**Kick-off: 2 litre handheld pressure sprayer**

Home gardeners mist plants, apply liquid feed and spray cleaner. Squirt bottles tire the hand and shoulder sprayers are too much for a balcony. We want a handheld sprayer that is pumped up by hand and then sprays steadily. It sells at the cheap end, so cost decides most arguments. Plan for 500,000 a year. Processes and suppliers are open.

**Use**
- It holds 2 litres, and the user can read the level in half litres.
- Empty mass is at most 0.30 kg.
- Stored, it fits a shelf space 350 mm high, 155 mm wide and 210 mm long.
- It stands by itself on a 10° slope, full or empty.
- From full, it reaches 2.5 bar in at most 25 strokes. Pumping at 3 bar takes at most 130 N.
- Spraying takes at most 10 N, and the user can leave it spraying without holding the control.
- The spray adjusts from mist to jet by hand, and passes 0.3 to 0.7 L/min at 2 bar.

**Safety**
- Working pressure goes up to 3 bar. Surplus air must escape by itself between 3.0 and 3.5 bar.
- The user can let the air out by hand before opening anything.
- If someone opens the filler under pressure all the same, the air must escape while the closure still holds.

**Fits and surroundings**
- The outlet takes spare nozzles with the common 16 mm thread, 2 mm pitch.
- Liquids are water, liquid feed and mild household cleaners.
- It is used outdoors, at 5 to 40 °C.

Bring a layout, the sums behind it, and an honest list of what falls short.

# The design

## What the brief comes down to

Three things pull against each other: a vessel for 3 bar, 0.30 kg, and a low price. At 3 bar a bottle's wall carries p·r/t, and its closure is pushed off with several hundred newtons. The pump is boxed in by 25 strokes on one side and 130 N on the other.

## Main choices

| Choice | Taken | Weighed against it | Why that loses |
|---|---|---|---|
| Pump's place | hanging inside the bottle | standing on the head | a 132 mm barrel from 245 mm up ends at 377 mm; the limit is 350 |
| Pump bore | 20 mm | 24 mm | 0.3 MPa × 452 mm² = 136 N |
| | | 16 mm | 24 mL a stroke: 26 strokes before losses |
| Bottle | 138 mm across | 125 mm | about 35 mm taller, which uses up the height |
| Base | dome on three feet | flat, same wall | 0.75 × 0.3 × (69/2.4)² ≈ 190 MPa by plate theory |
| Spray control | thumb lever on top | trigger under the fingers | a 12 mm travel would come out of the 25 mm between grip and bottle |

## A blown bottle for 3 bar

The bottle is HDPE, 2.4 mm thick. Its side carries 0.3 × 69/2.4 = 8.6 MPa, and under 10 MPa beneath the scale grooves, against a yield of about 23. The R72 dome carries 0.3 × 72/(2 × 2.4) = 4.5 MPa as a plain sphere; bending near the feet raises that. Large blends lead into the feet.

Above the 2 L mark lies 0.30 L. The pump barrel displaces 0.05 L, so 0.25 L of air remains.

The neck has a coarse 56 × 4 mm thread, since blown necks scatter. At 3 bar it carries 0.3 × π/4 × 52.6² ≈ 650 N.

## Pump without a return spring

The 120 mm stroke sweeps 314 mm² × 120 = 38 mL. Reaching 2.5 bar takes 0.25 × 2.5/0.038 ≈ 17 strokes before losses. Pushing at 3 bar takes 94 N plus friction.

One O-ring is both piston seal and inlet valve. On the upstroke it slides down its wide groove and uncovers a path to windows in the hollow piston. On the downstroke it climbs a 15.6 mm land and is squeezed 12 to 16%. A rubber umbrella valve under the barrel's floor holds the stored air. The rod is glass-filled PP, because plain PP would be close to buckling at 130 N.

## Valve under the thumb

A brass stem closes on a rubber washer in the nozzle body. Its spring gives 16 N shut and 20 N open. The lever's fork pulls the stem 17 mm above the pivot, and the thumb presses about 75 mm from it: 20 × 17/75 ≈ 4.5 N plus friction. A 9° swing opens the valve 2.8 mm. A rib under the thumb stops the lever, so a hard push goes into the handle.

For steady spraying, a slider on the lever goes under a lip of the guide cap, with at least 2.1 mm of overlap.

## Mist and jet from one tip

The tip has a 0.9 mm orifice. Screwed home, it covers the core's nose, and the liquid must enter a small chamber through two offset holes, where it spins. Backed off, the liquid passes over the nose and leaves as a jet. The O-ring stays in its bore for two turns, 1.5 mm. The strainer's slots are 0.8 mm, finer than the orifice.

## Three ways for the air to leave

- **By itself:** a poppet with a 4.7 mm seal circle (17.3 mm²) under a 5.6 N spring opens at 3.2 bar. It sits in the moulded head, which can form an accurate seat; a blown wall cannot.
- **By hand:** a button lifts the same poppet 2 mm.
- **By mistake:** the gasket is squeezed 0.5 mm, so it goes slack after an eighth of a turn. Two gaps in the neck's thread then vent the air while the thread still holds.

## Pieces, materials and processes

At 500,000 a year, tools pay for themselves and handwork does not.

| Piece | Material | Process | What it asks of the shape |
|---|---|---|---|
| Bottle | HDPE | extrusion blow moulding | round corners, straight pinch-off, thread gaps along the pull |
| Head | PP | injection moulding, slides and loose thread cores | grip open at the back, walls mostly 2 to 2.5 mm, draft |
| Pump cylinder | PP | injection moulding | polished core, only 0.2 mm of taper on the bore |
| Plunger | PP-GF30 | injection moulding | ribbed rod; halves matched at the ring's groove |
| Knob, cap, lever, slider, strainer, relief button | PP | injection moulding | cored out, moulded snaps and pins |
| Nozzle body | PP | moulded round the swirl core | loose core for its thread |
| Relief poppet, backing washer | acetal | injection moulding | no seam across the poppet's seal |
| Valve stem | brass C260 | cold heading, rolled groove | head twice the wire's diameter |
| Swirl core, tip | brass C360 | turning, drilling | stock drills, thread relief |
| Springs | stainless steel | coiling | closed ends |
| Gasket, seat washer | NBR | die cutting | flat rings |
| Umbrella valve | NBR | compression moulding | barb that strips from the mould |
| Dip tube | LDPE | extrusion, cut to length | one section |

Bought parts are five O-rings, four 2.9 × 13 tapping screws and a 3.2 mm E-clip.

## Order of assembly

1. Put O-ring, backing washer, spring and stem into the spout, then fit the E-clip.
2. Fit O-ring, tip and seat washer to the nozzle, and screw it on.
3. Snap the slider into the lever, and drop the lever into its saddles.
4. Pass the plunger up through the head. Add the relief poppet and its spring.
5. Screw on the cap, which closes the saddles. Snap on button and knob, with the piston on an anvil.
6. Screw the cylinder, with its umbrella valve and O-ring, over the piston.
7. Add gasket, dip tube and strainer. Screw the head on the bottle, test for leaks and check the relief valve's opening.

The knob comes before the cylinder, because the anvil must reach the piston.

## Check against the brief

| Target | Verdict |
|---|---|
| 2 L, half-litre scale | marks front and back; on the straight side met, π × 66.6² × 36 mm = 0.50 L from mark to mark; the lowest and top marks are to be checked by filling |
| 0.30 kg | **missed**: about 0.35 kg estimated; the pressure wall and the grip cost most and can't be thinned. Question to the buyer: will a heavier sprayer do? |
| 350 × 155 × 210 mm | met: 313 × 138 × 185 with the pump down |
| 10° slope | to be tested; estimated 12° empty, more when full |
| 25 strokes | to be tested; 17 before losses |
| 130 N at 3 bar | 94 N before friction; to be tested |
| 10 N to spray | about 4.5 N before friction; to be tested |
| Stays on | by the slider; about 2.2 mm of valve lift estimated, to be tested |
| Mist to jet, 0.3 to 0.7 L/min | **missed in part** by estimate, and to be tested; 0.64 mm² × 20 m/s × 0.65 ≈ 0.5 L/min as a jet; as mist the coefficient is nearer 0.34 by the usual swirl-nozzle formula, so about 0.26 L/min, **too little**: the two 0.9 mm swirl holes must be widened |
| Working pressure 3 bar | to be tested; bottle's side at about 40% of yield; the head's 3 mm deck at about half, 0.75 × 0.3 × (26.3/3)² ≈ 17 MPa as a plain plate without its ribs, so its creep counts too |
| Relief at 3.0 to 3.5 bar | **missed in part**: 3.2 bar nominal, but springs may scatter it by 0.4; the spring must be held to 5.6 ± 0.3 N as fitted, so 3.1 to 3.4 bar; 0.1 mm on the seal circle shifts that by 0.14, so each valve's opening must be checked too |
| Venting by hand | met, 2 mm lift |
| Venting while the closure holds | to be tested |
| 16 mm nozzle thread | **missed in part**: the thread fits (to be tested), but a spare must bring a washer that seats this valve's stem, until the seat is changed as below |
| Liquids, 5 to 40 °C | to be tested, above all cleaners on brass, rubber and the bottle under pressure; sunlight calls for UV-stabilised PP and HDPE, not specified yet |
| Low cost | not costed; pieces, tools and assembly must be priced before tools are ordered |

Weak spots:
- With 0.25 L of air, a full bottle sprays only 0.25 × (3.5/2 − 1) ≈ 0.19 L between 2.5 and 1 bar, while the flow falls to √(1/2.5) ≈ 63%. That is hardly steady, and stays open: the buyer must say whether it will do, or whether the bottle needs more air space.
- The bottle must not be stored pumped up or left in the sun, since HDPE creeps. Both will happen, so its wall has to be set by creep tests in the heat at 3.5 bar, filled with cleaner, which can crack stressed HDPE, and burst tests well above that; thickening adds weight.
- The valve's seat leaves with the nozzle body, so the air must be let out first. The seat has to stay in the spout, so that the valve holds with the nozzle off; this costs a piece. Still to be worked out is how the spout's mouth, 2 mm thick under its thread, grips it against at least 0.35 × 77 + 16 ≈ 43 N.
- The open grip is flexible. With plain edges, pumping while holding it would put an estimated 26 MPa in its root, against a yield of 33. The sprayer should stand on the ground for pumping, and the head is unscrewed by its skirt. Many will hold the grip all the same, so a brim of 4 × 2.5 mm runs along the arm's edges. It raises the root's section modulus from about 480 to 750 mm³, which leaves 26 × 480/750 ≈ 17 MPa, for half a gram. Repeated pumping has still to be tested.
- The cap's screws sit in deep cups and need a slim bit.

The changes to spout, bottle and swirl holes aren't in the model that follows yet. Next:
1. Specify UV-stabilised PP and HDPE, rework spout, bottle and swirl holes, then test them, the grip and all that the table leaves to be tested; release waits for this.
2. Agree the relief spring's load with its maker; release waits for this too.
3. Weigh the new parts, price pieces, tools and assembly, and get the buyer's answers on mass and air space before ordering tools.

design.py (build123d, millimetres) builds the pieces and their assembly, and ends with product, the parts list, where each made piece names the folder of its shop programs. Its other words: bodies: what moves as one, the first standing still; joins: how the copies of a body hold; joints: a tree, each at 0 in the pose drawn; after: joints that move first; holds_by: the pair that keeps a setting, or hand, or load; stops: copies that meet at the end of a range; followers: pushed along until they touch; springs: their two ends; order: each copy with the way it comes from, and how far; show: about six seconds of the product at work; comes_out: pulls right out; limbs: a latch, tab or flap that bends as part of its piece; yearly: how many are made in a year; spec: the ratings, loads, sizes and flows of such a product; lead: screwed in along its way. Part 1 of 2:

FILE: design.py
"""Handheld 2 L pressure sprayer."""
from collections import namedtuple
from functools import cache
from math import cos, radians, sin, sqrt, tan

from build123d import *


DRAFT = 0.6
SLOPE = tan(radians(DRAFT))
PLAY = 0.2
UP = (Align.CENTER, Align.CENTER, Align.MIN)

# Bottle: heights from the floor
BOTTLE_R, BOTTLE_WALL = 69, 2.4
BASE_Z, BASE_R, HEEL_R = 4, 72, 50  # a deep dome between tall feet bears the pressure; a low heel needs a thick base, and the machine blows an even wall
SHOULDER_Z, SHOULDER_R, NECK_Z = 168, 63, 205
FEET, FOOT_AT, FOOT_R, FOOT_Z, FOOT_LEAN, FOOT_L, FOOT_BLEND = 3, 52, 16, 14.5, 33, 45, 60  # a foot is a leaning cone with a round end, flattened for a sole
TICK_Z, TICK_ARC = (56.5, 92.5, 128.5, 166), 30
SKIRT_Z = 198

# Right-hand threads in plastic, all moulded; play is on the diameter
Thread = namedtuple("Thread", "major pitch flank depth turns play")
NECK_THREAD = Thread(56, 4, 10, 1.7, 2, 0.7)  # a blown neck scatters by 0.4
PUMP_THREAD = Thread(27, 3, 10, 0.9, 2, 0.4)
SPOUT_THREAD = Thread(16, 2, 30, 1.1, 4, 0.3)  # M16 x 2: replacement nozzles have a 16 mm thread
NECK_VENT_W = 6  # two gaps in the neck's thread let the air out while the head is still held

# Head: heights from the rim of the skirt
WALL = 2
SKIRT_R, STEP_Z, STEP_R = 38, 21.5, (35, 32.6)
WAIST_Z, WAIST_R = 42, 28.5
CHAMBER_R, RIM_Z = 27.3, 66.5
ROOM_R = CHAMBER_R - WALL
DECK_Z, DECK_TOP, PUMP_Z, SOCKET_TOP = 37, 40, 47.5, 50  # the gasket seats at DECK_Z, the cylinder at PUMP_Z
NECK_THREAD_Z, PUMP_THREAD_Z = 22, 37
PUMP_MOUTH = 1.1  # a countersink takes the feather edge off the pump socket's thread
GASKET_D, GASKET_BORE, GASKET_T, GASKET_GAP = 54, 47, 3, 2.5
SCREW_AT, SCREW_ANGLES, SCREW_D, SCREW_L, BOSS_TOP, CUP_FLOOR = 20.6, (-125, -55, 55, 125), 2.9, 13, 60, 1.8  # the cap's screws, two of them beside its lip
DRAIN_W, DRAIN_H = 4, 2.5
GATE_W, GATE_T, SCAR_H = 4, 1.2, 0.8  # the head's gate, on the inner edge of its rim above the spout, and the cap's pocket over it

# Handle: KEEL is the finger side of the grip, BACK its open side, both as x, z
HANDLE_W, HANDLE_WALL, MITRE = 30, 2.5, 45  # a thumb follows the lever down between the walls
ARM_Z = 45.3
KEEL = [(60, ARM_Z), (63.4, 35.7), (65.7, 26), (71.4, 16.5), (74, 5.5), (79.8, -4), (82.3, -14.5), (87.5, -25.5), (93, -37)]
BACK = [(72.5, RIM_Z), (98.5, -19), (95.5, -37)]
STOP_X = 60.5  # the lever stops under the thumb
BRIM_W, BRIM_T, BRIM_END = 4, 2.5, 60  # a brim along the arm's edges stiffens its root, and runs out before the hand
GUSSET_X = 23  # where a gusset's 45 degree edge meets the rim; it passes under the cap's cup

# Spray valve: x along the spout
SPOUT_Z, SPOUT_D, SPOUT_NECK, SPOUT_END = 57, 17.4, -38, -50
SPOUT_THREAD_X = -40
BORE_D, BORE_END, BARREL_END = 9.2, -16.8, -13
GUIDE_D, GUIDE_RIBS, GUIDE_W = 7.8, 4, 1.2  # ribs in the bore, which centre the stem's head, its spring and the washer
GLAND_D, GLAND_L, WASHER_T = 6.4, 1.8, 1.5  # for the stem's O-ring
STEM_D, STEM_HEAD_D, STEM_NOSE_D = 4, 8, 3
CLIP_BORE, CLIP_D, CLIP_T = 3.2, 7, 0.6  # E-clip DIN 6799 3.2
STEM_TIP, STEM_CONE, STEM_HEAD_T, STEM_TAIL = -51, 2.7, 1.2, 1.2  # the cone is drawn as far into its seat as the spring sinks it
SEAT_D, SEAT_BORE, SEAT_T, SEAT_GAP = 14.4, 4.5, 2, 1.6  # the washer sticks in the nozzle body
GROOVE_W, GROOVE_H, GROOVE_LEAD = CLIP_T + 0.05, (STEM_D - CLIP_BORE) / 2, 20  # the clip's groove: its unloaded flank is a lead-in for the O-ring
GROOVE_RAMP = GROOVE_H / tan(radians(GROOVE_LEAD))
STEM_HEAD_X = STEM_TIP + STEM_CONE + STEM_HEAD_T
VALVE_SPRING = dict(wire=0.8, outer=7, active_coils=13, free_length=43, fitted_length=BORE_END - WASHER_T - STEM_HEAD_X)  # 16 N when shut

# Nozzle: lengths run forward from each piece's rear face, the core's from the front of the nozzle body
NOZZLE_X = SPOUT_NECK  # the nut is tightened against the spout's shoulder
NOZZLE_L, COLLAR_D, COLLAR_AT, NUT_L, NOSE_D = 34, 21, 2.5, 19, (14.4, 11.4)
NUT_DEPTH = NOZZLE_X - SPOUT_END + SEAT_GAP
NOZZLE_BORE, SEAT_RIM, CORING_W, CORING_L = 5, 3.7, 1.4, 5.5  # a rim backs the seat washer's lip, and the wall round it is cored out
SHANK_D, SHANK_L, CORE_BORE = 7, 8, 2.5
CORE_COLLAR_D, CORE_COLLAR_L, CORE_GROOVE_D, CORE_GROOVE_L = 8, 2, 5.8, 2.2
CORE_PIN_D, CROSS_HOLE_D, CROSS_HOLE_Z = 4.8, 1.5, 9.3
SWIRL_D, SWIRL_FLOOR, SWIRL_HOLE, SWIRL_OFF, SWIRL_Z = 2.5, 11.4, 0.9, 0.7, 11.9
TIP_M, TIP_PITCH, CORE_THREAD_END, TIP_THREAD_END = 7, 0.75, 8.4, 10.2
TIP_GAP, TIP_L, TIP_D, TIP_BANDS, TIP_GROOVE, TIP_GROOVE_W, TIP_NOSE_D = 0.3, 14.2, 10.4, 8, 4.8, 0.8, 8.8
KNURLS, KNURL_H = 40, 0.15
TIP_SEAL_D, TIP_SEAL_L, TIP_APEX, ORIFICE = 8.2, 4.2, 13.6, 0.9
TIP_BORE = TIP_M - TIP_PITCH
POINT = tan(radians(31))  # cone of a 118 degree drill
CORE_APEX = TIP_GAP + TIP_APEX
CORE_X = NOZZLE_X - NOZZLE_L

# Pump
PUMP_BORE, STROKE, PUMP_WALL = 20, 120, 1.7
PUMP_TAPER, PUMP_RIB, PUMP_RIB_L = 0.2, 1.2, 25  # the bore narrows this much from mouth to floor; ribs to screw the cylinder in by
ROD_D, ROD_RIB = 8, 3.6
FLANGE_T, RING_GROOVE, RING_ROOT, RING_CORD, PISTON_HOLLOW = 2, 5, 15.6, 2.5, 11.6
RING_FREE, RING_LAND, WINDOW_W, WINDOW_H = 14.4, 1.9, 4, 2  # the ring is squeezed on the land at the top of its groove, and floats below it
PISTON_L, RING_FLOAT = 2 * FLANGE_T + RING_GROOVE, RING_GROOVE - RING_CORD
BORE_L = STROKE + PISTON_L + 1
SEAL_BORE, SEAL_GAP = 22, 1.2  # for the cylinder's O-ring
UMBRELLA_D, UMBRELLA_RIM, UMBRELLA_SET, UMBRELLA_STEM, PORT_D, PORT_AT = 14, 0.75, 0.35, 3, 2, 4.3
CAP_R, CAP_T, BOSS_H = 27.5, 2.3, 1.7
VENT_W, VENT_H = 6, 0.3
STALK_L, STALK_D, KNOB_D, KNOB_H = 36, (9.8, 11.3), (35, 28.5), 8
KNOB_Z = RIM_Z + CAP_T + BOSS_H
ROD_GRIP = 27  # from the foot of the stalk to the rod's shoulder
Snap = namedtuple("Snap", "hole length barb width slit nose")  # two barbed prongs that pass through a hole of that diameter and length
KNOB_SNAP = Snap(6, 12, 0.5, ROD_RIB, 3, 3.5)
ROD_FREE = KNOB_Z - PUMP_Z + STROKE

# Thumb lever and lock: x, z on the head
PIVOT_X, PIVOT_Z, PIN_D, SADDLE_Y, SADDLE_T, SADDLE_H = -17.5, 42.5, 4, 10.7, 2.6, 9
LEVER_W, REST_W, FLARE = 18, 23, (6, 16)  # widths in the chamber and under the thumb, and x where the one flares to the other
LEVER_T, SWING, STOP_RISE = 2, 9, 8.3
LEVER_PLAY = 2  # degrees that the lever can rise off the clip, so that the valve always seats
FORK_X, FORK_T, FORK_TOP, FORK_FOOT, FORK_ROOF = -9.5, 2.5, 65, -22, 62.5  # the slot's roof stays above the E-clip
FORK_BLEND = 2.5  # from the fork's plate into the cheeks
RAMP_X, RAMP_Z, RAMP, RAMP_FROM, RAMP_TO = 28.7, 67.8, 15, -12, 12.5
THUMB_REST = [(46, 71), (57, 69.4), (66, 69.3), (73, 69.8)]
TAIL_END = (78.8, 55)
SLIDER_L, SLIDER_H, SLIDER_W, TOE_L, TOE_H = 17.4, 10, 13.6, 3, 6.6
RAIL_T, RAIL_W, RAIL_END, SLOT_W, LOCK_TRAVEL, SLIDER_WALL = 9.5, 2.2, 43.5, 10, 7.6, 1.8
LEG_AT, LEG_L, LEG_T, LEG_Y, LEG_DROP, BARB = 5, 7, 0.8, (SLOT_W - PLAY) / 2, 12, 1.9  # the barbs still hook the rails by 0.6 while the pips bend the legs in
PIP_DROP, PIP_R, PIP_H = 8.3, 1.9, 1  # a pip on each leg clicks 0.8 deep into a notch at either end of the travel, about 5 N
NOTCH = [(PIP_R + 0.1, LEG_Y), (0.3, LEG_Y + PIP_H + 0.05), (-0.3, LEG_Y + PIP_H + 0.05), (-PIP_R - 0.1, LEG_Y)]
LIP_X, LIP_Z, LIP_W, LIP_ROOT, LIP_GROOVE = 26, 67.2, 9, 18.3, 3  # a tongue of the cap, over a groove in the ramp
CHIN_H = 2.6  # under the toe: it meets the lip while the lever is up
STEM_L = FORK_X + CLIP_T + STEM_TAIL - STEM_TIP

# Dip tube and relief valve
TUBE_X, TUBE_D, TUBE_WALL, TUBE_TOP, TUBE_L = -19, 6, 1, 48, 228
POCKET_AT, POCKET_D, POCKET_L = (-21.8, 4.2), 2.2, 14  # two pockets core out the wall beside the tube's socket
TUBE_SEAT, SEAT_L, TEETH, TOOTH = 5.7, 5, 6, 0.2  # the sockets that grip the tube
STRAINER_D, STRAINER_L, STRAINER_GRIP = 8.6, 11, SEAT_L + 0.5
RELIEF_AT, RELIEF_HOLE, RELIEF_GAP, RELIEF_LIFT = (0, 20.3), 3.8, 1.3, 2  # behind the knob's stalk
POPPET_D, POPPET_T, POPPET_PIN, POPPET_PIN_L, POPPET_STEM, POPPET_COLLAR = 6.9, 1.5, 3.2, 5.5, 3.9, 5.1
BUTTON_D, BUTTON_H, BUTTON_RIM, BUTTON_SNAP = (6.2, 9), 9.5, 2, Snap(3.3, 6.5, 0.3, 2.2, 1, 2.2)  # pulled to let the air out
POPPET_Z, BUTTON_Z = DECK_TOP + RELIEF_GAP, RIM_Z + CAP_T + 0.7
RELIEF_SPRING = dict(wire=0.6, outer=6.6, active_coils=12, free_length=36.5, fitted_length=RIM_Z - POPPET_Z - POPPET_T)  # 5.6 N: opens at 3.2 bar


def root_r(thread):
    """Radius at the root of the male thread."""
    return thread.major / 2 - thread.depth


def nut_r(thread):
    """Radius at the root of the female thread."""
    return (thread.major + thread.play) / 2


def crest_r(thread):
    """Radius at the crest of the female thread."""
    return root_r(thread) + thread.play / 2


def ridge_width(thread, r, play=False):
    """Width of the male ridge at radius r; with play, of the groove that takes it."""
    return thread.pitch * (0.53 if play else 0.45) + (thread.major - thread.depth - 2 * r) * tan(radians(thread.flank))


def ridge(thread, play=False):
    """The turns of a male thread about Z, the first one half a pitch above z = 0; with play, those of its groove, which begins three turns sooner."""
    root, z = root_r(thread), thread.pitch / 2
    radii = (root, nut_r(thread)) if play else (root - 0.2, thread.major / 2)
    corners = [(r, 0, z + side * ridge_width(thread, r, play) / 2) for side in (-1, 1) for r in radii[::side]]
    turn = Solid.sweep(Face(Wire.make_polygon(corners)), Wire([Edge.make_helix(thread.pitch, thread.pitch, root, center=(0, 0, z))]), is_frenet=True)
    return [Pos(0, 0, k * thread.pitch) * turn for k in range(-3 * play, thread.turns)]


def female(thread, start):
    """The grooves for a male thread that begins at start; they run on a quarter turn past its end."""
    return [Pos(0, 0, start + thread.pitch / 4) * Rot(0, 0, 90) * turn for turn in ridge(thread, play=True)]


def prongs(snap):
    """The prongs of a snap, standing on z = 0."""
    r, catch = snap.hole / 2 - 0.05, snap.length + 0.1
    with BuildPart() as pair:
        with BuildSketch(Plane.XZ):
            Polygon((0, 0), (r, 0), (r, catch), (snap.hole / 2 + snap.barb, catch), (snap.hole / 2 + snap.barb, catch + 0.5), (r - 0.25, catch + snap.nose), (0, catch + snap.nose), align=None)
        revolve(axis=Axis.Z)
        with BuildSketch(Plane.XZ):
            Rectangle(2 * snap.hole, 2 * catch, align=(Align.CENTER, Align.MIN))
            RectangleRounded(snap.slit, 2 * catch, 0.4 * snap.slit, align=(Align.CENTER, Align.MIN), mode=Mode.SUBTRACT)
        extrude(amount=snap.width / 2, both=True, mode=Mode.INTERSECT)
    return pair.part


def bottle_form(inset):
    """The bottle's outside, or with inset its inside; the blow pin sizes the neck's bore."""
    r, neck, lip, base = BOTTLE_R - inset, root_r(NECK_THREAD) - inset, SKIRT_Z + DECK_Z - GASKET_GAP, BASE_Z + inset
    heel = (r, BASE_Z + BASE_R - sqrt((BASE_R - inset) ** 2 - r**2))
    leaning = Plane((FOOT_AT, 0, FOOT_Z), x_dir=(0, 1, 0), z_dir=(cos(radians(FOOT_LEAN)), 0, sin(radians(FOOT_LEAN))))
    with BuildPart() as foot:
        with BuildSketch(leaning):
            with BuildLine():
                toe = CenterArc((0, 0), FOOT_R - inset, -90, 90 - FOOT_LEAN)
                flank = PolarLine(toe @ 1, FOOT_L - (toe @ 1).Y, 90 - FOOT_LEAN, length_mode=LengthMode.VERTICAL)
                Polyline(flank @ 1, (0, FOOT_L), toe @ 0)
            make_face()
        revolve(axis=Axis(leaning.origin, leaning.y_dir))
        split(bisect_by=Plane.XY.offset(inset))
    with BuildPart() as form:
        with BuildSketch(Plane.YZ) as outline:
            with BuildLine():
                TangentArc((0, base), heel, tangent=(1, 0))
                FilletPolyline(heel, (r, SHOULDER_Z - 0.45 * inset), (neck, NECK_Z - 0.45 * inset), (neck, lip), radius=(SHOULDER_R - inset, 6 + inset))
                Polyline((neck, lip), (0, lip), (0, base))
            make_face()
            fillet(outline.vertices().sort_by_distance(heel)[0], HEEL_R - inset)
        revolve(axis=Axis.Z)
        with PolarLocations(0, FEET, start_angle=-90):
            add(foot.part)
        fillet(form.edges(Select.NEW), FOOT_BLEND + inset)
    return form.part


@cache
def bottle_outside():
    with BuildPart() as thread:
        add(ridge(NECK_THREAD))
        Box(2 * BOTTLE_R, NECK_VENT_W, NECK_THREAD_Z, align=UP, mode=Mode.SUBTRACT)  # the gaps lie along the mould's pull
    form = bottle_form(0)
    skin = [form.find_intersection_points(Axis((0, 0, z), (1, 0, 0)))[-1] for z in TICK_Z]
    with BuildPart() as bottle:
        add(form)
        for side in (0, 180):  # level scales
            with BuildSketch(Plane.XZ.rotated((0, 0, side - TICK_ARC / 2))):
                with Locations(*[(abs(point.X) + 0.9, point.Z) for point, _ in skin]):
                    Circle(1.2)
            revolve(axis=Axis.Z, revolution_arc=TICK_ARC, mode=Mode.SUBTRACT)
        with Locations((0, 0, SKIRT_Z + NECK_THREAD_Z)):
            add(thread)
    return bottle.part


def make_bottle():
    with BuildPart() as bottle:
        add(bottle_outside())
        add(bottle_form(BOTTLE_WALL), mode=Mode.SUBTRACT)
    return bottle.part


def handle_section(x, z, inset):
    """U section of the handle: its keel is at x, z and its sides run up the mitre, out past the open back."""
    def point(along, across):
        height = z + along * sin(radians(MITRE))
        return Vector(x + along * cos(radians(MITRE)), across * (HANDLE_W / 2 - inset - SLOPE * (RIM_Z - height)), height)

    keel = 1.3 * inset
    side = lambda s: [point(keel, 0), point(keel + 0.2, 0.65 * s), point(keel + 2.2, s), point(11, s)]
    return Wire([Edge.make_bezier(*side(1)), *Wire.make_polygon([point(11, 1), point(34, 1), point(34, -1), point(11, -1)], close=False).edges(), Edge.make_bezier(*side(-1)[::-1])])


def handle_outline():
    """The handle's side view: its top, the open back and the pointed end."""
    with BuildPart() as slab:
        with BuildSketch(Plane.XZ):
            Polygon((0, RIM_Z), *BACK, (BACK[-1][0], BACK[-1][1] - 1), (0, BACK[-1][1] - 1), align=None)
        extrude(amount=HANDLE_W, both=True)
    return slab.part


@cache
def handle_form(inset):
    """The arm and the wavy grip, mitred together; with inset, the channel in them."""
    arm = Solid.make_loft([handle_section(0, ARM_Z, inset), handle_section(*KEEL[0], inset)], ruled=True)
    keel = Edge.make_spline([Vector(x, 0, z) for x, z in KEEL])
    return arm.fuse(Solid.make_loft([handle_section(p.X, p.Z, inset) for p in keel.positions([k / 24 for k in range(25)])]))


def on_spout(x):
    """A place on the spout's axis, with its z toward the nozzle."""
    return Pos(x, 0, SPOUT_Z) * Rot(0, -90, 0)


SPOUT_AXIS = Axis((0, 0, SPOUT_Z), (1, 0, 0))


def valve_bore():
    length = BORE_END - SPOUT_END
    with BuildPart() as ribs:
        with BuildSketch(Plane.YZ.offset(BORE_END).shift_origin((BORE_END, 0, SPOUT_Z))):
            with PolarLocations(GUIDE_D / 2, GUIDE_RIBS, start_angle=45):
                Rectangle(GUIDE_D / 2, GUIDE_W + 2 * SLOPE * length, align=(Align.MIN, Align.CENTER))
        extrude(amount=-length, taper=DRAFT)
    with BuildPart() as bore:  # room for spring and stem, O-ring gland with its lead-in, and stem guide
        with BuildSketch(Plane.XY.offset(SPOUT_Z)):
            Polygon((SPOUT_END, 0), (SPOUT_END, BORE_D / 2 + SLOPE * length), (BORE_END, BORE_D / 2), (BORE_END, GLAND_D / 2 + PLAY), (BORE_END + 0.4, GLAND_D / 2), (BORE_END + GLAND_L, GLAND_D / 2),
                    (BORE_END + GLAND_L, (STEM_D + PLAY) / 2), (BARREL_END, (STEM_D + PLAY) / 2), (BARREL_END, 0), align=None)
        revolve(axis=SPOUT_AXIS)
        add(ribs, mode=Mode.SUBTRACT)
    return bore.part


def tube_seat(bottom, way):
    """r, z of a seat for the dip tube, which goes in the given way along z as far as bottom."""
    return [(TUBE_D / 2 + PLAY / 2, bottom - way * (SEAT_L + 0.5)), (TUBE_SEAT / 2, bottom - way * SEAT_L), (TUBE_SEAT / 2, bottom)]


def tube_teeth():
    with BuildPart() as teeth:  # a knurl that bites the tube's end, beyond the plain half of the seat, which seals
        with PolarLocations(TUBE_SEAT / 2 + TOOTH, TEETH):
            Cone(2 * TOOTH, 0.8 * TOOTH, SEAT_L / 2, align=UP)
    return teeth.part


def tube_socket():
    depth = TUBE_TOP - DECK_Z
    with BuildPart() as socket:  # guide, lead-in and seat for the dip tube, and the riser above it
        with BuildSketch(Plane.XZ):
            Polygon((0, 0), (TUBE_D / 2 + PLAY, 0), *tube_seat(depth, 1), (1.85, depth), (1.7, SPOUT_Z - DECK_Z), (0, SPOUT_Z - DECK_Z), align=None)
        revolve(axis=Axis.Z)
        with Locations(Plane.YX.offset(-depth)):
            add(tube_teeth(), mode=Mode.SUBTRACT)
    return socket.part


def screw_places(z):
    return [Rot(0, 0, angle) * Pos(SCREW_AT, 0, z) for angle in SCREW_ANGLES]


def drain():
    """The opening that drains the chamber, and lets the relief valve blow out to the side."""
    return Solid.make_box(DRAIN_W, 8, DRAIN_H, Plane((-DRAIN_W / 2, ROOM_R - 0.8, DECK_TOP)))

@cache
def make_head():
    neck_r, bore_r, socket_r, barrel_r = crest_r(NECK_THREAD), crest_r(PUMP_THREAD), nut_r(PUMP_THREAD) + 1.9, BORE_D / 2 + 1.8
    with BuildPart() as stop:  # rib that stops the lever
        with BuildSketch(Plane.XY.offset(PIVOT_Z + STOP_RISE)):
            with Locations((STOP_X, 0)):
                Rectangle(WALL, HANDLE_W)
        extrude(amount=ARM_Z - PIVOT_Z - STOP_RISE, taper=-DRAFT)
        add(handle_form(WALL / 2), mode=Mode.INTERSECT)
    with BuildPart() as saddle:  # rib from the wall to the pump's socket, notched for a pin of the lever
        with BuildSketch():
            with Locations((1.5, 0)):
                Rectangle(15, SADDLE_T)
        extrude(amount=SADDLE_H, taper=DRAFT)
        with BuildSketch(Plane.XZ):
            with Locations((0, PIVOT_Z - DECK_TOP)):
                Circle((PIN_D + PLAY) / 2)
                Trapezoid(PIN_D + PLAY + 2 * SLOPE * SADDLE_H, SADDLE_H, 90 - DRAFT, rotation=180, align=(Align.CENTER, Align.MAX))
        extrude(amount=SADDLE_T, both=True, mode=Mode.SUBTRACT)
    with BuildPart() as gussets:  # the handle's sides run on through the chamber's wall, to the deck and the rear screw bosses
        boss_x = SCREW_AT * cos(radians(SCREW_ANGLES[2]))
        with BuildSketch(Plane.XY.offset(DECK_TOP)):
            with Locations((boss_x, HANDLE_W / 2 - HANDLE_WALL - SLOPE * (RIM_Z - DECK_TOP))):
                Rectangle(GUSSET_X - boss_x, HANDLE_WALL, align=Align.MIN)
        extrude(amount=RIM_Z - DECK_TOP, taper=DRAFT)
        split(bisect_by=Plane((GUSSET_X, 0, RIM_Z), z_dir=(1, 0, -1)))
        mirror(about=Plane.XZ)
    with BuildPart() as brim:  # drawn right across the arm; channel and chamber cut its middle away
        brim_y = HANDLE_W / 2 + BRIM_W
        with BuildSketch(Plane.XY.offset(RIM_Z)):
            Polygon((0, -brim_y), (BRIM_END - 15, -brim_y), (BRIM_END, 1 - HANDLE_W / 2), (BRIM_END, HANDLE_W / 2 - 1), (BRIM_END - 15, brim_y), (0, brim_y), align=None)
        extrude(amount=-2 * BRIM_T)
        with BuildSketch(Plane.YZ):  # draft on its underside
            Polygon((0, RIM_Z - BRIM_T - SLOPE * brim_y), (brim_y, RIM_Z - BRIM_T), (brim_y, RIM_Z + 1), (-brim_y, RIM_Z + 1), (-brim_y, RIM_Z - BRIM_T), align=None)
        extrude(amount=BRIM_END + 1, both=True, mode=Mode.INTERSECT)
    with BuildPart() as head:
        with BuildSketch(Plane.XZ) as outline:  # stepped skirt and chamber
            with BuildLine():
                Polyline((STEP_R[1], STEP_Z), (STEP_R[0], STEP_Z), (SKIRT_R, 0), (0, 0), (0, RIM_Z), (CHAMBER_R, RIM_Z), (CHAMBER_R, WAIST_Z), (WAIST_R, WAIST_Z - 0.5))
                RadiusArc((WAIST_R, WAIST_Z - 0.5), (STEP_R[1], STEP_Z), 110)
            make_face()
            fillet([v for v in outline.vertices() if round(v.X, 3) in (STEP_R[0], WAIST_R)], 1)
        revolve(axis=Axis.Z)
        add(handle_form(0) & handle_outline())
        fillet([e for e in head.edges(Select.NEW) if e.center().Z < RIM_Z - 1], 2.5)
        add(brim)
        with BuildSketch(Plane.XY.offset(SPOUT_Z)):  # spout, flared at its root
            with BuildLine():
                neck = Polyline((0.3 - ROOM_R, SPOUT_D / 2 + 0.7), (0.3 - ROOM_R, 0), (SPOUT_END, 0), (SPOUT_END, root_r(SPOUT_THREAD)), (SPOUT_NECK, root_r(SPOUT_THREAD)),
                                (SPOUT_NECK, SPOUT_D / 2), (-CHAMBER_R - 4, SPOUT_D / 2))
                TangentArc(neck @ 1, neck @ 0, tangent=(1, 0))
            make_face()
        revolve(axis=SPOUT_AXIS)
        with BuildSketch(Plane.XZ):  # gusset under the spout
            Polygon((SPOUT_NECK + 0.5, SPOUT_Z - SPOUT_D / 2 + 0.3), (-ROOM_R, SPOUT_Z - SPOUT_D / 2 - 2), (-ROOM_R, SPOUT_Z - SPOUT_D / 2 + 1), align=None)
        extrude(amount=0.8, both=True)
        add(handle_form(HANDLE_WALL).split(Plane.YZ.offset(socket_r + 2)), mode=Mode.SUBTRACT)
        with BuildSketch(Plane.XZ):  # dry chamber round the pump's socket
            Polygon((0, SOCKET_TOP), (socket_r - 1, SOCKET_TOP), (socket_r, SOCKET_TOP - 1), (socket_r + 0.1, DECK_TOP), (ROOM_R - 0.3, DECK_TOP), (ROOM_R + 0.05, RIM_Z), (0, RIM_Z), align=None)
        revolve(axis=Axis.Z, mode=Mode.SUBTRACT)
        with BuildSketch(Plane.YZ.offset(BARREL_END)):  # valve barrel on its riser
            with BuildLine():
                crown = CenterArc((0, SPOUT_Z), barrel_r, 0, 180)
                Polyline(crown @ 1, (-barrel_r - 0.2, DECK_TOP), (barrel_r + 0.2, DECK_TOP), crown @ 0)
            make_face()
        extrude(amount=-(ROOM_R + 1 + BARREL_END))
        with BuildSketch(Plane.XZ):  # draft on the barrel's rear face
            Polygon((BARREL_END, SOCKET_TOP), (BARREL_END, RIM_Z), (BARREL_END - SLOPE * (RIM_Z - PUMP_Z), RIM_Z), align=None)
        extrude(amount=barrel_r + 1, both=True, mode=Mode.SUBTRACT)
        add(stop)
        add(gussets)
        with Locations((PIVOT_X, SADDLE_Y, DECK_TOP), (PIVOT_X, -SADDLE_Y, DECK_TOP)):
            add(saddle)
        with BuildSketch(Plane.XY.offset(BOSS_TOP)):  # bosses for the cap's screws, tied to the wall
            with Locations(screw_places(0)):
                Circle(SCREW_D + 0.1)
                Rectangle(ROOM_R + 0.5 - SCREW_AT, 1.4, align=(Align.MIN, Align.CENTER))
        extrude(amount=DECK_TOP - BOSS_TOP, taper=-DRAFT)
        with Locations(screw_places(DECK_TOP + 2)):
            Cone(0.34 * SCREW_D, 0.41 * SCREW_D, BOSS_TOP - DECK_TOP - 2, align=UP, mode=Mode.SUBTRACT)
        with Locations((*RELIEF_AT, DECK_TOP)):  # relief valve's seat
            Cylinder(RELIEF_HOLE / 2, 8, mode=Mode.SUBTRACT)
        add(drain(), mode=Mode.SUBTRACT)
        with BuildSketch(Plane.XZ):  # sockets for the bottle's neck and the cylinder
            Polygon((0, 0), (SKIRT_R - WALL, 0), (STEP_R[0] - WALL + 0.4, STEP_Z - 3), (neck_r + 2.5, STEP_Z - WALL), (neck_r, STEP_Z - 0.5), (neck_r, DECK_Z - 0.4), (neck_r - 0.4, DECK_Z),
                    (bore_r + PUMP_MOUTH, DECK_Z), (bore_r, DECK_Z + PUMP_MOUTH), (bore_r, PUMP_Z), (0, PUMP_Z), align=None)
        revolve(axis=Axis.Z, mode=Mode.SUBTRACT)
        with Locations((0, 0, PUMP_Z)):  # rod guide and air inlet
            Cylinder(ROD_D / 2 + 1.5 * PLAY, 6, mode=Mode.SUBTRACT)
        with Locations((TUBE_X, 0, DECK_Z)):
            add(tube_socket(), mode=Mode.SUBTRACT)
        with Locations(*[(POCKET_AT[0], side * POCKET_AT[1], DECK_Z) for side in (-1, 1)]):
            Cone(POCKET_D / 2 + SLOPE * POCKET_L, POCKET_D / 2, POCKET_L, align=UP, mode=Mode.SUBTRACT)
        add(valve_bore(), mode=Mode.SUBTRACT)
        with Locations(on_spout(SPOUT_THREAD_X)):
            add(ridge(SPOUT_THREAD))
        for groove in female(NECK_THREAD, NECK_THREAD_Z) + female(PUMP_THREAD, PUMP_THREAD_Z):
            add(groove, mode=Mode.SUBTRACT)
    return head.part


def make_cap():
    cup, notch = RIM_Z - BOSS_TOP, (REST_W + 1 - LIP_W) / 2
    with BuildPart() as cap:
        with BuildSketch(Plane.XZ):  # plate with the rod's boss
            Polygon((ROD_D / 2 + 0.25, 0), (CAP_R, 0), (CAP_R - 0.05, CAP_T - 0.4), (CAP_R - 0.5, CAP_T), (6.5, CAP_T), (4.9, CAP_T + 0.6), (ROD_D / 2 + 0.85, CAP_T + BOSS_H), (ROD_D / 2 + 0.2, CAP_T + BOSS_H), align=None)
        revolve(axis=Axis.Z)
        split(bisect_by=Plane.YZ.offset(LIP_X), keep=Keep.BOTTOM)
        with Locations((LIP_X, 0, 0)):  # lip that the slider's toe goes under
            Box(10, LIP_W + 1, 2 * (LIP_Z - RIM_Z), mode=Mode.SUBTRACT)
        with Locations((LIP_X, 0, 0)), GridLocations(0, LIP_W + notch, 1, 2):  # notches for the lever's ramp; their ends stop its rise
            Box(2 * (LIP_X - LIP_ROOT), notch, 3 * CAP_T, mode=Mode.SUBTRACT)
        with Locations((-CAP_R, 0, 0)):  # vent
            Box(VENT_W, VENT_W, 2 * VENT_H, mode=Mode.SUBTRACT)
        with Locations((-ROOM_R, 0, 0)):  # pocket over the scar of the head's gate
            Box(2 * (GATE_T + 2 * PLAY), GATE_W + 1, 2 * SCAR_H, mode=Mode.SUBTRACT)
        with Locations(screw_places(-cup)):  # cups that sink the screws and locate the cap
            Cone(ROOM_R - SCREW_AT - 0.2, ROOM_R - SCREW_AT - 0.1, cup, align=UP)
            Cylinder(SCREW_D / 2 + PLAY, 2 * cup, mode=Mode.SUBTRACT)
        with Locations(screw_places(CUP_FLOOR - cup)):
            Cone(SCREW_D + 0.15, SCREW_D + 0.25, cup + CAP_T - CUP_FLOOR, align=UP, mode=Mode.SUBTRACT)
        with BuildSketch():  # posts that close the lever's saddles
            with Locations((PIVOT_X, SADDLE_Y), (PIVOT_X, -SADDLE_Y)):
                Rectangle(PIN_D + PLAY, 2)
        extrude(amount=PIVOT_Z + PIN_D / 2 + 1.5 * PLAY - RIM_Z, taper=DRAFT)
        with BuildSketch():  # props that take the knob's blow down to the pump's socket
            with GridLocations(0, ROD_D + 2.6, 1, 2):
                Rectangle(6, 1.6)
        extrude(amount=SOCKET_TOP + PLAY - RIM_Z, taper=DRAFT)
        with Locations(RELIEF_AT):  # guide of the relief poppet
            Cylinder(POPPET_STEM / 2 + PLAY, 3 * CAP_T, mode=Mode.SUBTRACT)
    return cap.part


def on_ramp(along, above=0):
    """x, z of a point on the lever's ramp."""
    a = radians(RAMP)
    return RAMP_X + along * cos(a) - above * sin(a), RAMP_Z + along * sin(a) + above * cos(a)


LEVER_SIDE = Plane.XZ.shift_origin((-PIVOT_X, 0, -PIVOT_Z))  # the head's x, z, seen from the pivot


def lever_underside():
    """x, z along the lever's lower edge, which lies level on its stop when pressed."""
    edge = lambda x: (x, PIVOT_Z + STOP_RISE / cos(radians(SWING)) + (x - PIVOT_X) * tan(radians(SWING)))
    knee = edge(STOP_X + 2)
    return [(PIVOT_X + PIN_D / 2, PIVOT_Z), (PIVOT_X + PIN_D / 2 + 0.2, SOCKET_TOP + 0.8), edge(FORK_X - FORK_T), knee, (TAIL_END[0] - 8, knee[1]), (TAIL_END[0] - LEVER_T, TAIL_END[1] - 0.7), TAIL_END]


def lever_back():
    """x, z from the pivot up the fork and along the ramp."""
    return [(FORK_FOOT, PIVOT_Z), (FORK_FOOT + 2, FORK_TOP), on_ramp(RAMP_FROM), on_ramp(RAMP_TO)]


def lever_slab(narrow, wide):
    """Drafted slab that gives the lever its sides."""
    side = [(x - PIVOT_X, width / 2) for x, width in ((-CAP_R, narrow), (FLARE[0], narrow), (FLARE[1], wide), (BACK[1][0], wide))]
    with BuildPart() as slab:
        with BuildSketch(Plane.XY.offset(-PIN_D)):
            Polygon(*[(x, -y) for x, y in side], *side[::-1], align=None)
        extrude(amount=40, taper=DRAFT)
    return slab.part


def lip_groove():
    (x0, z0), (x1, z1) = on_ramp(RAMP_FROM - 3, -LIP_GROOVE), on_ramp(LEG_AT - LOCK_TRAVEL + 0.3, -LIP_GROOVE)
    with BuildPart() as groove:  # lets the ramp rise either side of the cap's lip
        with BuildSketch(LEVER_SIDE):
            Polygon((x0, z0), (x1, z1), (x1, RIM_Z + 5), (x0, RIM_Z + 5), align=None)
        extrude(amount=LIP_W / 2 + 0.7, both=True)
    return groove.part


def make_lever():
    (front, top), (pip_x, pip_z) = on_ramp(RAMP_FROM), on_ramp(LEG_AT + LEG_L / 2, -PIP_DROP)
    with BuildPart() as rails:  # a keel under the ramp, which the slot parts into two rails
        with BuildSketch(Plane.XY.offset(RAMP_Z + 4 - PIVOT_Z)):
            with Locations((front - PIVOT_X, 0)):
                Rectangle(RAIL_END - front, SLOT_W + 2 * RAIL_W, align=(Align.MIN, Align.CENTER))
        extrude(amount=-2 * RAIL_T, taper=DRAFT)
        with BuildSketch(LEVER_SIDE):
            Polygon(on_ramp(RAMP_FROM - 5, -RAIL_T), on_ramp(RAMP_TO + 5, -RAIL_T), on_ramp(RAMP_TO + 5), on_ramp(RAMP_FROM - 5), align=None)
        extrude(amount=REST_W, both=True, mode=Mode.INTERSECT)
    with BuildPart() as hollow:  # open round the pump rod, closed under ramp and thumb rest
        with BuildSketch(LEVER_SIDE):
            Polygon((FORK_FOOT - 1, PIVOT_Z - PIN_D), (FORK_FOOT - 1, RIM_Z), (front, RIM_Z), (front, top - LEVER_T), on_ramp(RAMP_TO, -LEVER_T),
                    *[(x - 1.3, z - LEVER_T) for x, z in THUMB_REST], (TAIL_END[0] - LEVER_T, TAIL_END[1] - 0.7), (TAIL_END[0], PIVOT_Z - PIN_D), align=None)
            with Locations((FORK_X - FORK_T / 2, SPOUT_Z)):  # the fork's cross plate stays
                Trapezoid(FORK_T + 0.2, 20, 90 - DRAFT, rotation=180, mode=Mode.SUBTRACT)
        extrude(amount=REST_W, both=True)
        add(lever_slab(LEVER_W - 2 * LEVER_T, REST_W - 2 * LEVER_T), mode=Mode.INTERSECT)
        add(rails, mode=Mode.SUBTRACT)
    with BuildPart() as slot:  # for the slider's legs, with the notches for their pips
        with BuildSketch(LEVER_SIDE):
            (x, z), (back, roof) = on_ramp(LEG_AT - LOCK_TRAVEL, -LIP_GROOVE), on_ramp(LEG_AT + LEG_L, -LEVER_T - 0.5)
            Polygon((x, z + 4), (x, z - LEVER_T), on_ramp(RAMP_FROM - 3, -LIP_GROOVE - LEVER_T), (front - 2, PIVOT_Z), (RAIL_END + 1, PIVOT_Z), (RAIL_END + 1, roof), (back, roof),
                    on_ramp(LEG_AT + LEG_L, 1), align=None)
        extrude(amount=REST_W, both=True)
        add(lever_slab(*2 * [SLOT_W + 2 * SLOPE * (RAMP_Z - PIVOT_Z + PIN_D)]), mode=Mode.INTERSECT)
        with BuildSketch(Plane.XY.offset(pip_z + 2 - PIVOT_Z)):
            with Locations(*[(x - PIVOT_X, 0) for x in (pip_x, pip_x - LOCK_TRAVEL * cos(radians(RAMP)))]):
                Polygon(*NOTCH, *[(-x, -y) for x, y in NOTCH], align=None)
        extrude(amount=-RAIL_T, taper=-DRAFT)
    with BuildPart() as lever:
        with BuildSketch(LEVER_SIDE) as outline:
            with BuildLine():
                Polyline(*lever_underside(), THUMB_REST[-1])
                Spline(on_ramp(RAMP_TO), *THUMB_REST, tangents=[(cos(radians(RAMP)), sin(radians(RAMP))), (1, 0.08)])
                Polyline(*lever_back())
                Polyline((FORK_FOOT, PIVOT_Z), (FORK_FOOT + 1, PIVOT_Z - PIN_D / 2), (PIVOT_X, PIVOT_Z - PIN_D / 2))
                CenterArc((PIVOT_X, PIVOT_Z), PIN_D / 2, 270, 90)
            make_face()
            fillet(outline.vertices().sort_by_distance(THUMB_REST[-1])[0], 2)
            fillet(outline.vertices().sort_by_distance(lever_underside()[1])[0], 1.5)
        extrude(amount=REST_W, both=True)
        add(lever_slab(LEVER_W, REST_W), mode=Mode.INTERSECT)
        add(hollow, mode=Mode.SUBTRACT)
        fillet(lever.faces().sort_by_distance((FORK_X - PIVOT_X, 0, SPOUT_Z - PIVOT_Z))[0].edges().filter_by(Axis.Z, tolerance=2 * DRAFT), FORK_BLEND)
        add(slot, mode=Mode.SUBTRACT)
        add(lip_groove(), mode=Mode.SUBTRACT)
        with BuildSketch(Plane.YZ.offset(FORK_X - PIVOT_X)):  # fork over the valve stem
            with Locations((0, FORK_ROOF - PIVOT_Z)):
                Trapezoid(STEM_D + 3 * PLAY, 20, 90 - DRAFT, align=(Align.CENTER, Align.MAX))
        extrude(amount=PIN_D, both=True, mode=Mode.SUBTRACT)
        with BuildSketch(Plane.XZ.offset(LEVER_W / 2 - 1), Plane.ZX.offset(LEVER_W / 2 - 1)):  # pivot pins
            Circle(PIN_D / 2)
        extrude(amount=SADDLE_Y + SADDLE_T / 2 - LEVER_W / 2 + 1)
    return lever.part


def slider_hollow():
    with BuildPart() as hollow:  # under the toe and the block, and between the legs
        for start, top in ((SLIDER_WALL, TOE_H), (TOE_L + SLIDER_WALL, SLIDER_H)):
            with BuildSketch(Plane.XY.offset(-LEG_DROP)):
                with Locations((start, 0)):
                    Rectangle(SLIDER_L - SLIDER_WALL - start, 2 * (LEG_Y - LEG_T), align=(Align.MIN, Align.CENTER))
            extrude(amount=LEG_DROP + top - SLIDER_WALL, taper=DRAFT)
    return hollow.part


def make_slider():
    catch = -RAIL_T - PLAY
    with BuildPart() as slider:
        with BuildSketch(Plane.XZ) as outline:
            Polygon((0, 0), (SLIDER_L, 0), (SLIDER_L - 0.4, SLIDER_H), (TOE_L + 0.5, SLIDER_H), (TOE_L, TOE_H), (0, TOE_H), align=None)
            fillet(outline.vertices().group_by(Axis.Y)[-1], 0.6)
        extrude(amount=SLIDER_W / 2, both=True, taper=DRAFT)
        with BuildSketch(Plane.XZ):  # chin
            with Locations((0, -CHIN_H)):
                Rectangle(SLIDER_WALL, CHIN_H + 1, align=Align.MIN)
        extrude(amount=LIP_W / 2, both=True, taper=DRAFT)
        with BuildSketch(Plane.YZ.offset(LEG_AT)):  # snap legs, which are bent only between the notches
            Polygon((0, 1), (0, -LEG_DROP), (LEG_Y - 0.2, -LEG_DROP), (LEG_Y + BARB, catch - 0.4), (LEG_Y + BARB, catch), (LEG_Y, catch), (LEG_Y, 1), align=None)
            mirror(about=Plane.YZ)
        extrude(amount=LEG_L)
        with Locations(*[Plane((LEG_AT + LEG_L / 2, side * LEG_Y, -PIP_DROP), z_dir=(0, side, 0)) for side in (-1, 1)]):
            Cone(PIP_R, 0.25, PIP_H, align=UP)
        add(slider_hollow(), mode=Mode.SUBTRACT)
    return slider.part


def snap_socket(snap, foot, top):
    """r, z of the hole for a snap's prongs, from foot up, and of the recess for their barbs, which is open at the top."""
    r, recess = snap.hole / 2, snap.hole / 2 + snap.barb + PLAY
    return [(r + SLOPE * snap.length, foot), (r, foot + snap.length), (recess, foot + snap.length), (recess + 0.1, top)]


def make_knob():
    under, top = STALK_L + KNOB_H - WALL, STALK_L + KNOB_H
    with BuildPart() as knob:
        with BuildSketch(Plane.XZ) as outline:
            with BuildLine():
                shoulder, socket = (KNOB_D[1] / 2, top - 0.6), snap_socket(KNOB_SNAP, ROD_GRIP, top)
                Polyline(shoulder, (KNOB_D[0] / 2 - 0.02, STALK_L + 0.8), (KNOB_D[0] / 2, STALK_L), (KNOB_D[0] / 2 - WALL, STALK_L), (KNOB_D[1] / 2 - 1.4, under - 0.4), (STALK_D[1] / 2, under - 0.1), (STALK_D[0] / 2, 0),
                         (ROD_D / 2 + 0.03, 0), (ROD_D / 2 + 0.03 - SLOPE * ROD_GRIP, ROD_GRIP), *socket)
                TangentArc(socket[-1], shoulder, tangent=(1, 0))
            make_face()
            fillet(outline.vertices().sort_by_distance(shoulder)[0], 1.2)
            fillet([v for v in outline.vertices() if v.X > STALK_D[0] / 2 and abs(v.Y - under) < 0.5], 0.8)
            fillet(outline.vertices().sort_by_distance(socket[-1])[0], 0.5)
        revolve(axis=Axis.Z)
    return knob.part


def piston_hollow():
    """r, z of the room in the piston."""
    return [(PISTON_HOLLOW / 2, -PISTON_L), (PISTON_HOLLOW / 2 - 0.2, -2.5), (0, -2.5)]


def make_plunger():
    r, root, floor = PUMP_BORE / 2 - 0.3, RING_ROOT / 2, FLANGE_T - PISTON_L
    with BuildPart() as plunger:
        with BuildSketch(Plane.XZ):  # rod
            Polygon((0, -1), (ROD_D / 2, -1), (ROD_D / 2, ROD_FREE), (ROD_D / 2 - SLOPE * ROD_GRIP, ROD_FREE + ROD_GRIP), (0, ROD_FREE + ROD_GRIP), align=None)
        revolve(axis=Axis.Z)
        with BuildSketch():  # four ribs
            Rectangle(ROD_RIB, 2 * ROD_D)
            Rectangle(2 * ROD_D, ROD_RIB)
        extrude(amount=ROD_FREE + ROD_GRIP, both=True, mode=Mode.INTERSECT)
        with Locations((0, 0, ROD_FREE + ROD_GRIP)):
            add(prongs(KNOB_SNAP))
        with BuildSketch(Plane.XZ):  # hollow spool piston
            Polygon((0, 0), (ROD_D / 2 + 1, 0), (r, -0.3), (r, -FLANGE_T), (root, -FLANGE_T), (root, -FLANGE_T - RING_LAND), (RING_FREE / 2, floor + WINDOW_H), (RING_FREE / 2, floor),
                    (r, floor), (r, 0.8 - PISTON_L), (r - 0.8, -PISTON_L), *piston_hollow(), align=None)
        revolve(axis=Axis.Z)
        with Locations((0, 0, floor)):  # air windows, opened to the air above when the ring slides down off its land
            Box(WINDOW_W, PUMP_BORE, WINDOW_H, align=UP, mode=Mode.SUBTRACT)
    return plunger.part

@cache
def make_cylinder():
    r, root, head = PUMP_BORE / 2, root_r(PUMP_THREAD), DECK_Z - PUMP_Z
    with BuildPart() as cylinder:
        with BuildSketch(Plane.XZ):
            Polygon((r + 0.3, 0), (SEAL_BORE / 2, 0), (SEAL_BORE / 2, -SEAL_GAP), (root, -SEAL_GAP), (root, head), (r + PUMP_WALL, head - 3), (r + PUMP_WALL, -BORE_L - PUMP_WALL),
                    (UMBRELLA_STEM / 2 + 0.5, -BORE_L - PUMP_WALL), (UMBRELLA_STEM / 2, -BORE_L - 1), (UMBRELLA_STEM / 2, -BORE_L), (r - PUMP_TAPER / 2 - 0.5, -BORE_L), (r - PUMP_TAPER / 2, 0.5 - BORE_L), (r, -1.2), align=None)
        revolve(axis=Axis.Z)
        with Locations((0, 0, -BORE_L - PUMP_WALL)), PolarLocations(r + PUMP_WALL, 4):
            Box(2 * PUMP_RIB, PUMP_RIB, PUMP_RIB_L, align=UP)
        with Locations((0, 0, -BORE_L)), PolarLocations(PORT_AT, 4):
            Cylinder(PORT_D / 2, 4 * PUMP_WALL, mode=Mode.SUBTRACT)
        with Locations((0, 0, PUMP_THREAD_Z - PUMP_Z)):
            add(ridge(PUMP_THREAD))
    return cylinder.part


def make_check_valve():
    r, stem = UMBRELLA_D / 2, UMBRELLA_STEM / 2
    with BuildPart() as umbrella:  # its rim is drawn free, reaching into the cylinder's floor, on which it presses
        with BuildSketch(Plane.XZ):
            Polygon((0, -2), (2.5, -1.8), (r, -UMBRELLA_RIM), (r, UMBRELLA_SET), (r - 1, UMBRELLA_SET), (r - 1.7, -0.1), (stem, -0.5), (stem, PUMP_WALL), (stem + 0.4, PUMP_WALL), (stem + 0.4, PUMP_WALL + 0.5),
                    (0.9, PUMP_WALL + 3.5), (0, PUMP_WALL + 3.5), align=None)
        revolve(axis=Axis.Z)
    return umbrella.part


def stem_blank():
    """r, z of the valve stem without its groove, from the nose back."""
    head = -STEM_CONE - STEM_HEAD_T
    return [(0, 0), (STEM_NOSE_D / 2, 0), (STEM_HEAD_D / 2, -STEM_CONE), (STEM_HEAD_D / 2, head), (STEM_D / 2 + 0.3, head), (STEM_D / 2, head - 0.3),
            (STEM_D / 2, 0.4 - STEM_L), (STEM_D / 2 - 0.3, -STEM_L), (0, -STEM_L)]


def make_valve_stem():
    with BuildPart() as stem:
        with BuildSketch(Plane.XZ):
            Polygon(*stem_blank(), align=None)
            with Locations((CLIP_BORE / 2, STEM_TAIL - STEM_L)):
                Polygon((0, 0), (GROOVE_H, 0), (GROOVE_H, GROOVE_W + GROOVE_RAMP), (0, GROOVE_W), align=None, mode=Mode.SUBTRACT)
        revolve(axis=Axis.Z)
    return stem.part


def make_e_clip():
    with BuildPart() as clip:
        with BuildSketch():
            Circle(CLIP_D / 2)
            Circle(CLIP_BORE / 2, mode=Mode.SUBTRACT)
            Rectangle(CLIP_D, CLIP_BORE - 0.5, align=(Align.MAX, Align.CENTER), mode=Mode.SUBTRACT)
        extrude(amount=CLIP_T)
    return clip.part


def make_screw():
    with BuildPart() as screw:  # pan head with cross recess
        Cylinder(2.75, 2.4, align=UP)
        fillet(screw.edges().sort_by(Axis.Z)[-1], 1)
        with BuildSketch(Plane.XY.offset(2.4)):
            Rectangle(3, 0.7)
            Rectangle(0.7, 3)
        extrude(amount=-1.4, mode=Mode.SUBTRACT)
        with BuildSketch(Plane.XZ):
            Polygon((0, 0), (SCREW_D / 2, 0), (SCREW_D / 2, 2.3 - SCREW_L), (0.3, -SCREW_L), (0, -SCREW_L), align=None)
        revolve(axis=Axis.Z)
    return screw.part


def make_ring(outer, bore, length):
    with BuildPart() as ring:
        Cylinder(outer / 2, length, align=UP)
        Cylinder(bore / 2, length, align=UP, mode=Mode.SUBTRACT)
    return ring.part


def make_neck_gasket():
    return make_ring(GASKET_D, GASKET_BORE, GASKET_T)


def make_seat_washer():
    return make_ring(SEAT_D, SEAT_BORE, SEAT_T)


def make_backing_washer():
    return make_ring(GUIDE_D - PLAY, STEM_D + PLAY, WASHER_T)


def make_dip_tube():
    return make_ring(TUBE_D, TUBE_D - 2 * TUBE_WALL, TUBE_L)


def make_spring(spring):
    return make_ring(spring["outer"], spring["outer"] - 2 * spring["wire"], spring["fitted_length"])


def make_o_ring(bore, cord):
    with BuildPart() as ring:
        Torus((bore + cord) / 2, cord / 2)
    return ring.part


def core_shank():
    """r, z of the swirl core's knurled shank, round which the nozzle body is moulded."""
    return [(SHANK_D / 2 - 0.4, -SHANK_L), (SHANK_D / 2, 1 - SHANK_L), (SHANK_D / 2, 0)]


@cache
def make_nozzle_body():
    r, crest, shank = COLLAR_D / 2, crest_r(SPOUT_THREAD), [(x, NOZZLE_L + z) for x, z in core_shank()]
    coring = [(SEAT_RIM, NUT_DEPTH), (SEAT_RIM + 0.1, NUT_DEPTH + CORING_L), (SEAT_RIM + CORING_W - 0.2, NUT_DEPTH + CORING_L), (SEAT_RIM + CORING_W, NUT_DEPTH)]
    with BuildPart() as body:
        with BuildSketch(Plane.XZ):
            with BuildLine():
                FilletPolyline((r - 0.02, COLLAR_AT + 2), (r - 1, NUT_L - 2.5), (NOSE_D[0] / 2, NUT_L), (NOSE_D[1] / 2, NOZZLE_L), radius=(1.5, 1))
                Polyline((NOSE_D[1] / 2, NOZZLE_L), *shank[::-1], (NOZZLE_BORE / 2 - 0.15, shank[0][1]), (NOZZLE_BORE / 2, NUT_DEPTH), *coring, (crest, NUT_DEPTH), (crest, 0),
                         (r - 0.4, 0), (r - 0.35, COLLAR_AT), (r, COLLAR_AT), (r - 0.02, COLLAR_AT + 2))
            make_face()
        revolve(axis=Axis.Z)
        for groove in female(SPOUT_THREAD, NOZZLE_X - SPOUT_THREAD_X):
            add(groove, mode=Mode.SUBTRACT)
    return body.part


def make_swirl_core():
    groove_end, pin, swirl = CORE_COLLAR_L + CORE_GROOVE_L, CORE_PIN_D / 2, SWIRL_D / 2
    with BuildPart() as core:  # knurled shank, collar, O-ring groove, M7 x 0.75 and coned pin with the swirl chamber
        with BuildSketch(Plane.XZ):
            Polygon((CORE_BORE / 2, -SHANK_L), *core_shank(), (CORE_COLLAR_D / 2, 0), (CORE_COLLAR_D / 2, CORE_COLLAR_L),
                    (CORE_GROOVE_D / 2, CORE_COLLAR_L), (CORE_GROOVE_D / 2, groove_end), (TIP_M / 2, groove_end), (TIP_M / 2, CORE_THREAD_END - 0.5), (TIP_M / 2 - 0.5, CORE_THREAD_END),
                    (pin, CORE_THREAD_END), (pin, CORE_APEX - pin * POINT), (swirl, CORE_APEX - swirl * POINT), (swirl, SWIRL_FLOOR), (0, SWIRL_FLOOR - swirl * POINT),
                    (0, CROSS_HOLE_Z + CORE_BORE / 2 * POINT), (CORE_BORE / 2, CROSS_HOLE_Z), align=None)
        revolve(axis=Axis.Z)
        with Locations((0, 0, CROSS_HOLE_Z)):
            Cylinder(CROSS_HOLE_D / 2, TIP_M, rotation=(90, 0, 0), mode=Mode.SUBTRACT)
        with Locations((0, 0, SWIRL_Z)), PolarLocations(SWIRL_OFF, 2):  # two holes that enter the chamber at a tangent
            Cylinder(SWIRL_HOLE / 2, CORE_PIN_D, rotation=(90, 0, 0), align=UP, mode=Mode.SUBTRACT)
    return core.part


def make_nozzle_tip():
    r, nose = TIP_D / 2, TIP_NOSE_D / 2
    with BuildPart() as tip:
        with BuildSketch(Plane.XZ):  # inside, the seal's bore, M7 x 0.75 and the cone; outside, a plain nose and two bands
            Polygon((TIP_SEAL_D / 2 + 0.2, 0), (r - 0.3, 0), (r, 0.3), (r, TIP_BANDS - 0.3), (r - 0.3, TIP_BANDS), (nose, TIP_BANDS), (nose, TIP_L - 0.8), (nose - 0.8, TIP_L),
                    (ORIFICE / 2, TIP_L), (ORIFICE / 2, TIP_APEX - ORIFICE / 2 * POINT), (TIP_BORE / 2, TIP_APEX - TIP_BORE / 2 * POINT), (TIP_BORE / 2, TIP_THREAD_END),
                    (TIP_M / 2, TIP_THREAD_END), (TIP_M / 2, TIP_SEAL_L), (TIP_SEAL_D / 2, TIP_SEAL_L), (TIP_SEAL_D / 2, 0.5), align=None)
            with Locations((r, TIP_GROOVE)):
                Rectangle(0.7, TIP_GROOVE_W, mode=Mode.SUBTRACT)
        revolve(axis=Axis.Z)
        with BuildSketch():  # the bands' knurl, drawn straight
            with PolarLocations(r, KNURLS):
                RegularPolygon(KNURL_H, 4)
        extrude(amount=TIP_BANDS, mode=Mode.SUBTRACT)
    return tip.part


def strainer_hollow():
    """r, z of the tube's socket and the room below it."""
    bore, seat = TUBE_SEAT / 2, STRAINER_L - STRAINER_GRIP
    return [*tube_seat(seat, -1), (bore - 0.4, seat), (bore - 0.5, 1.2), (0, 1.2)]


def make_strainer():
    r = STRAINER_D / 2
    with BuildPart() as strainer:  # its slots are finer than the orifice
        with BuildSketch(Plane.XZ):
            Polygon((0, 0), (r - 0.7, 0), (r - 0.2, 0.5), (r, STRAINER_L), *strainer_hollow(), align=None)
        revolve(axis=Axis.Z)
        with Locations((0, 0, STRAINER_L - STRAINER_GRIP)):
            add(tube_teeth())
        with GridLocations(1.9, 0, 3, 1):
            Box(0.8, STRAINER_D, 2.8, align=UP, mode=Mode.SUBTRACT)
    return strainer.part


def make_relief_poppet():
    stem, collar, stop, top = POPPET_STEM / 2, POPPET_COLLAR / 2, RIM_Z - RELIEF_LIFT - POPPET_Z, BUTTON_Z - POPPET_Z
    with BuildPart() as poppet:  # pin that the O-ring is stretched on, flange, and stem with the collar that stops it under the cap
        with BuildSketch(Plane.XZ):
            Polygon((0, -POPPET_PIN_L), (1.3, -POPPET_PIN_L), (POPPET_PIN / 2, -1.4), (POPPET_PIN / 2, 0), (POPPET_D / 2, 0), (POPPET_D / 2, POPPET_T), (collar, POPPET_T), (stem, 2 * POPPET_T),
                    (stem, stop - 2), (collar, stop - 1), (collar, stop), (stem, stop), (stem, top), (0, top), align=None)
        revolve(axis=Axis.Z)
        with Locations((0, 0, top)):
            add(prongs(BUTTON_SNAP))
    return poppet.part
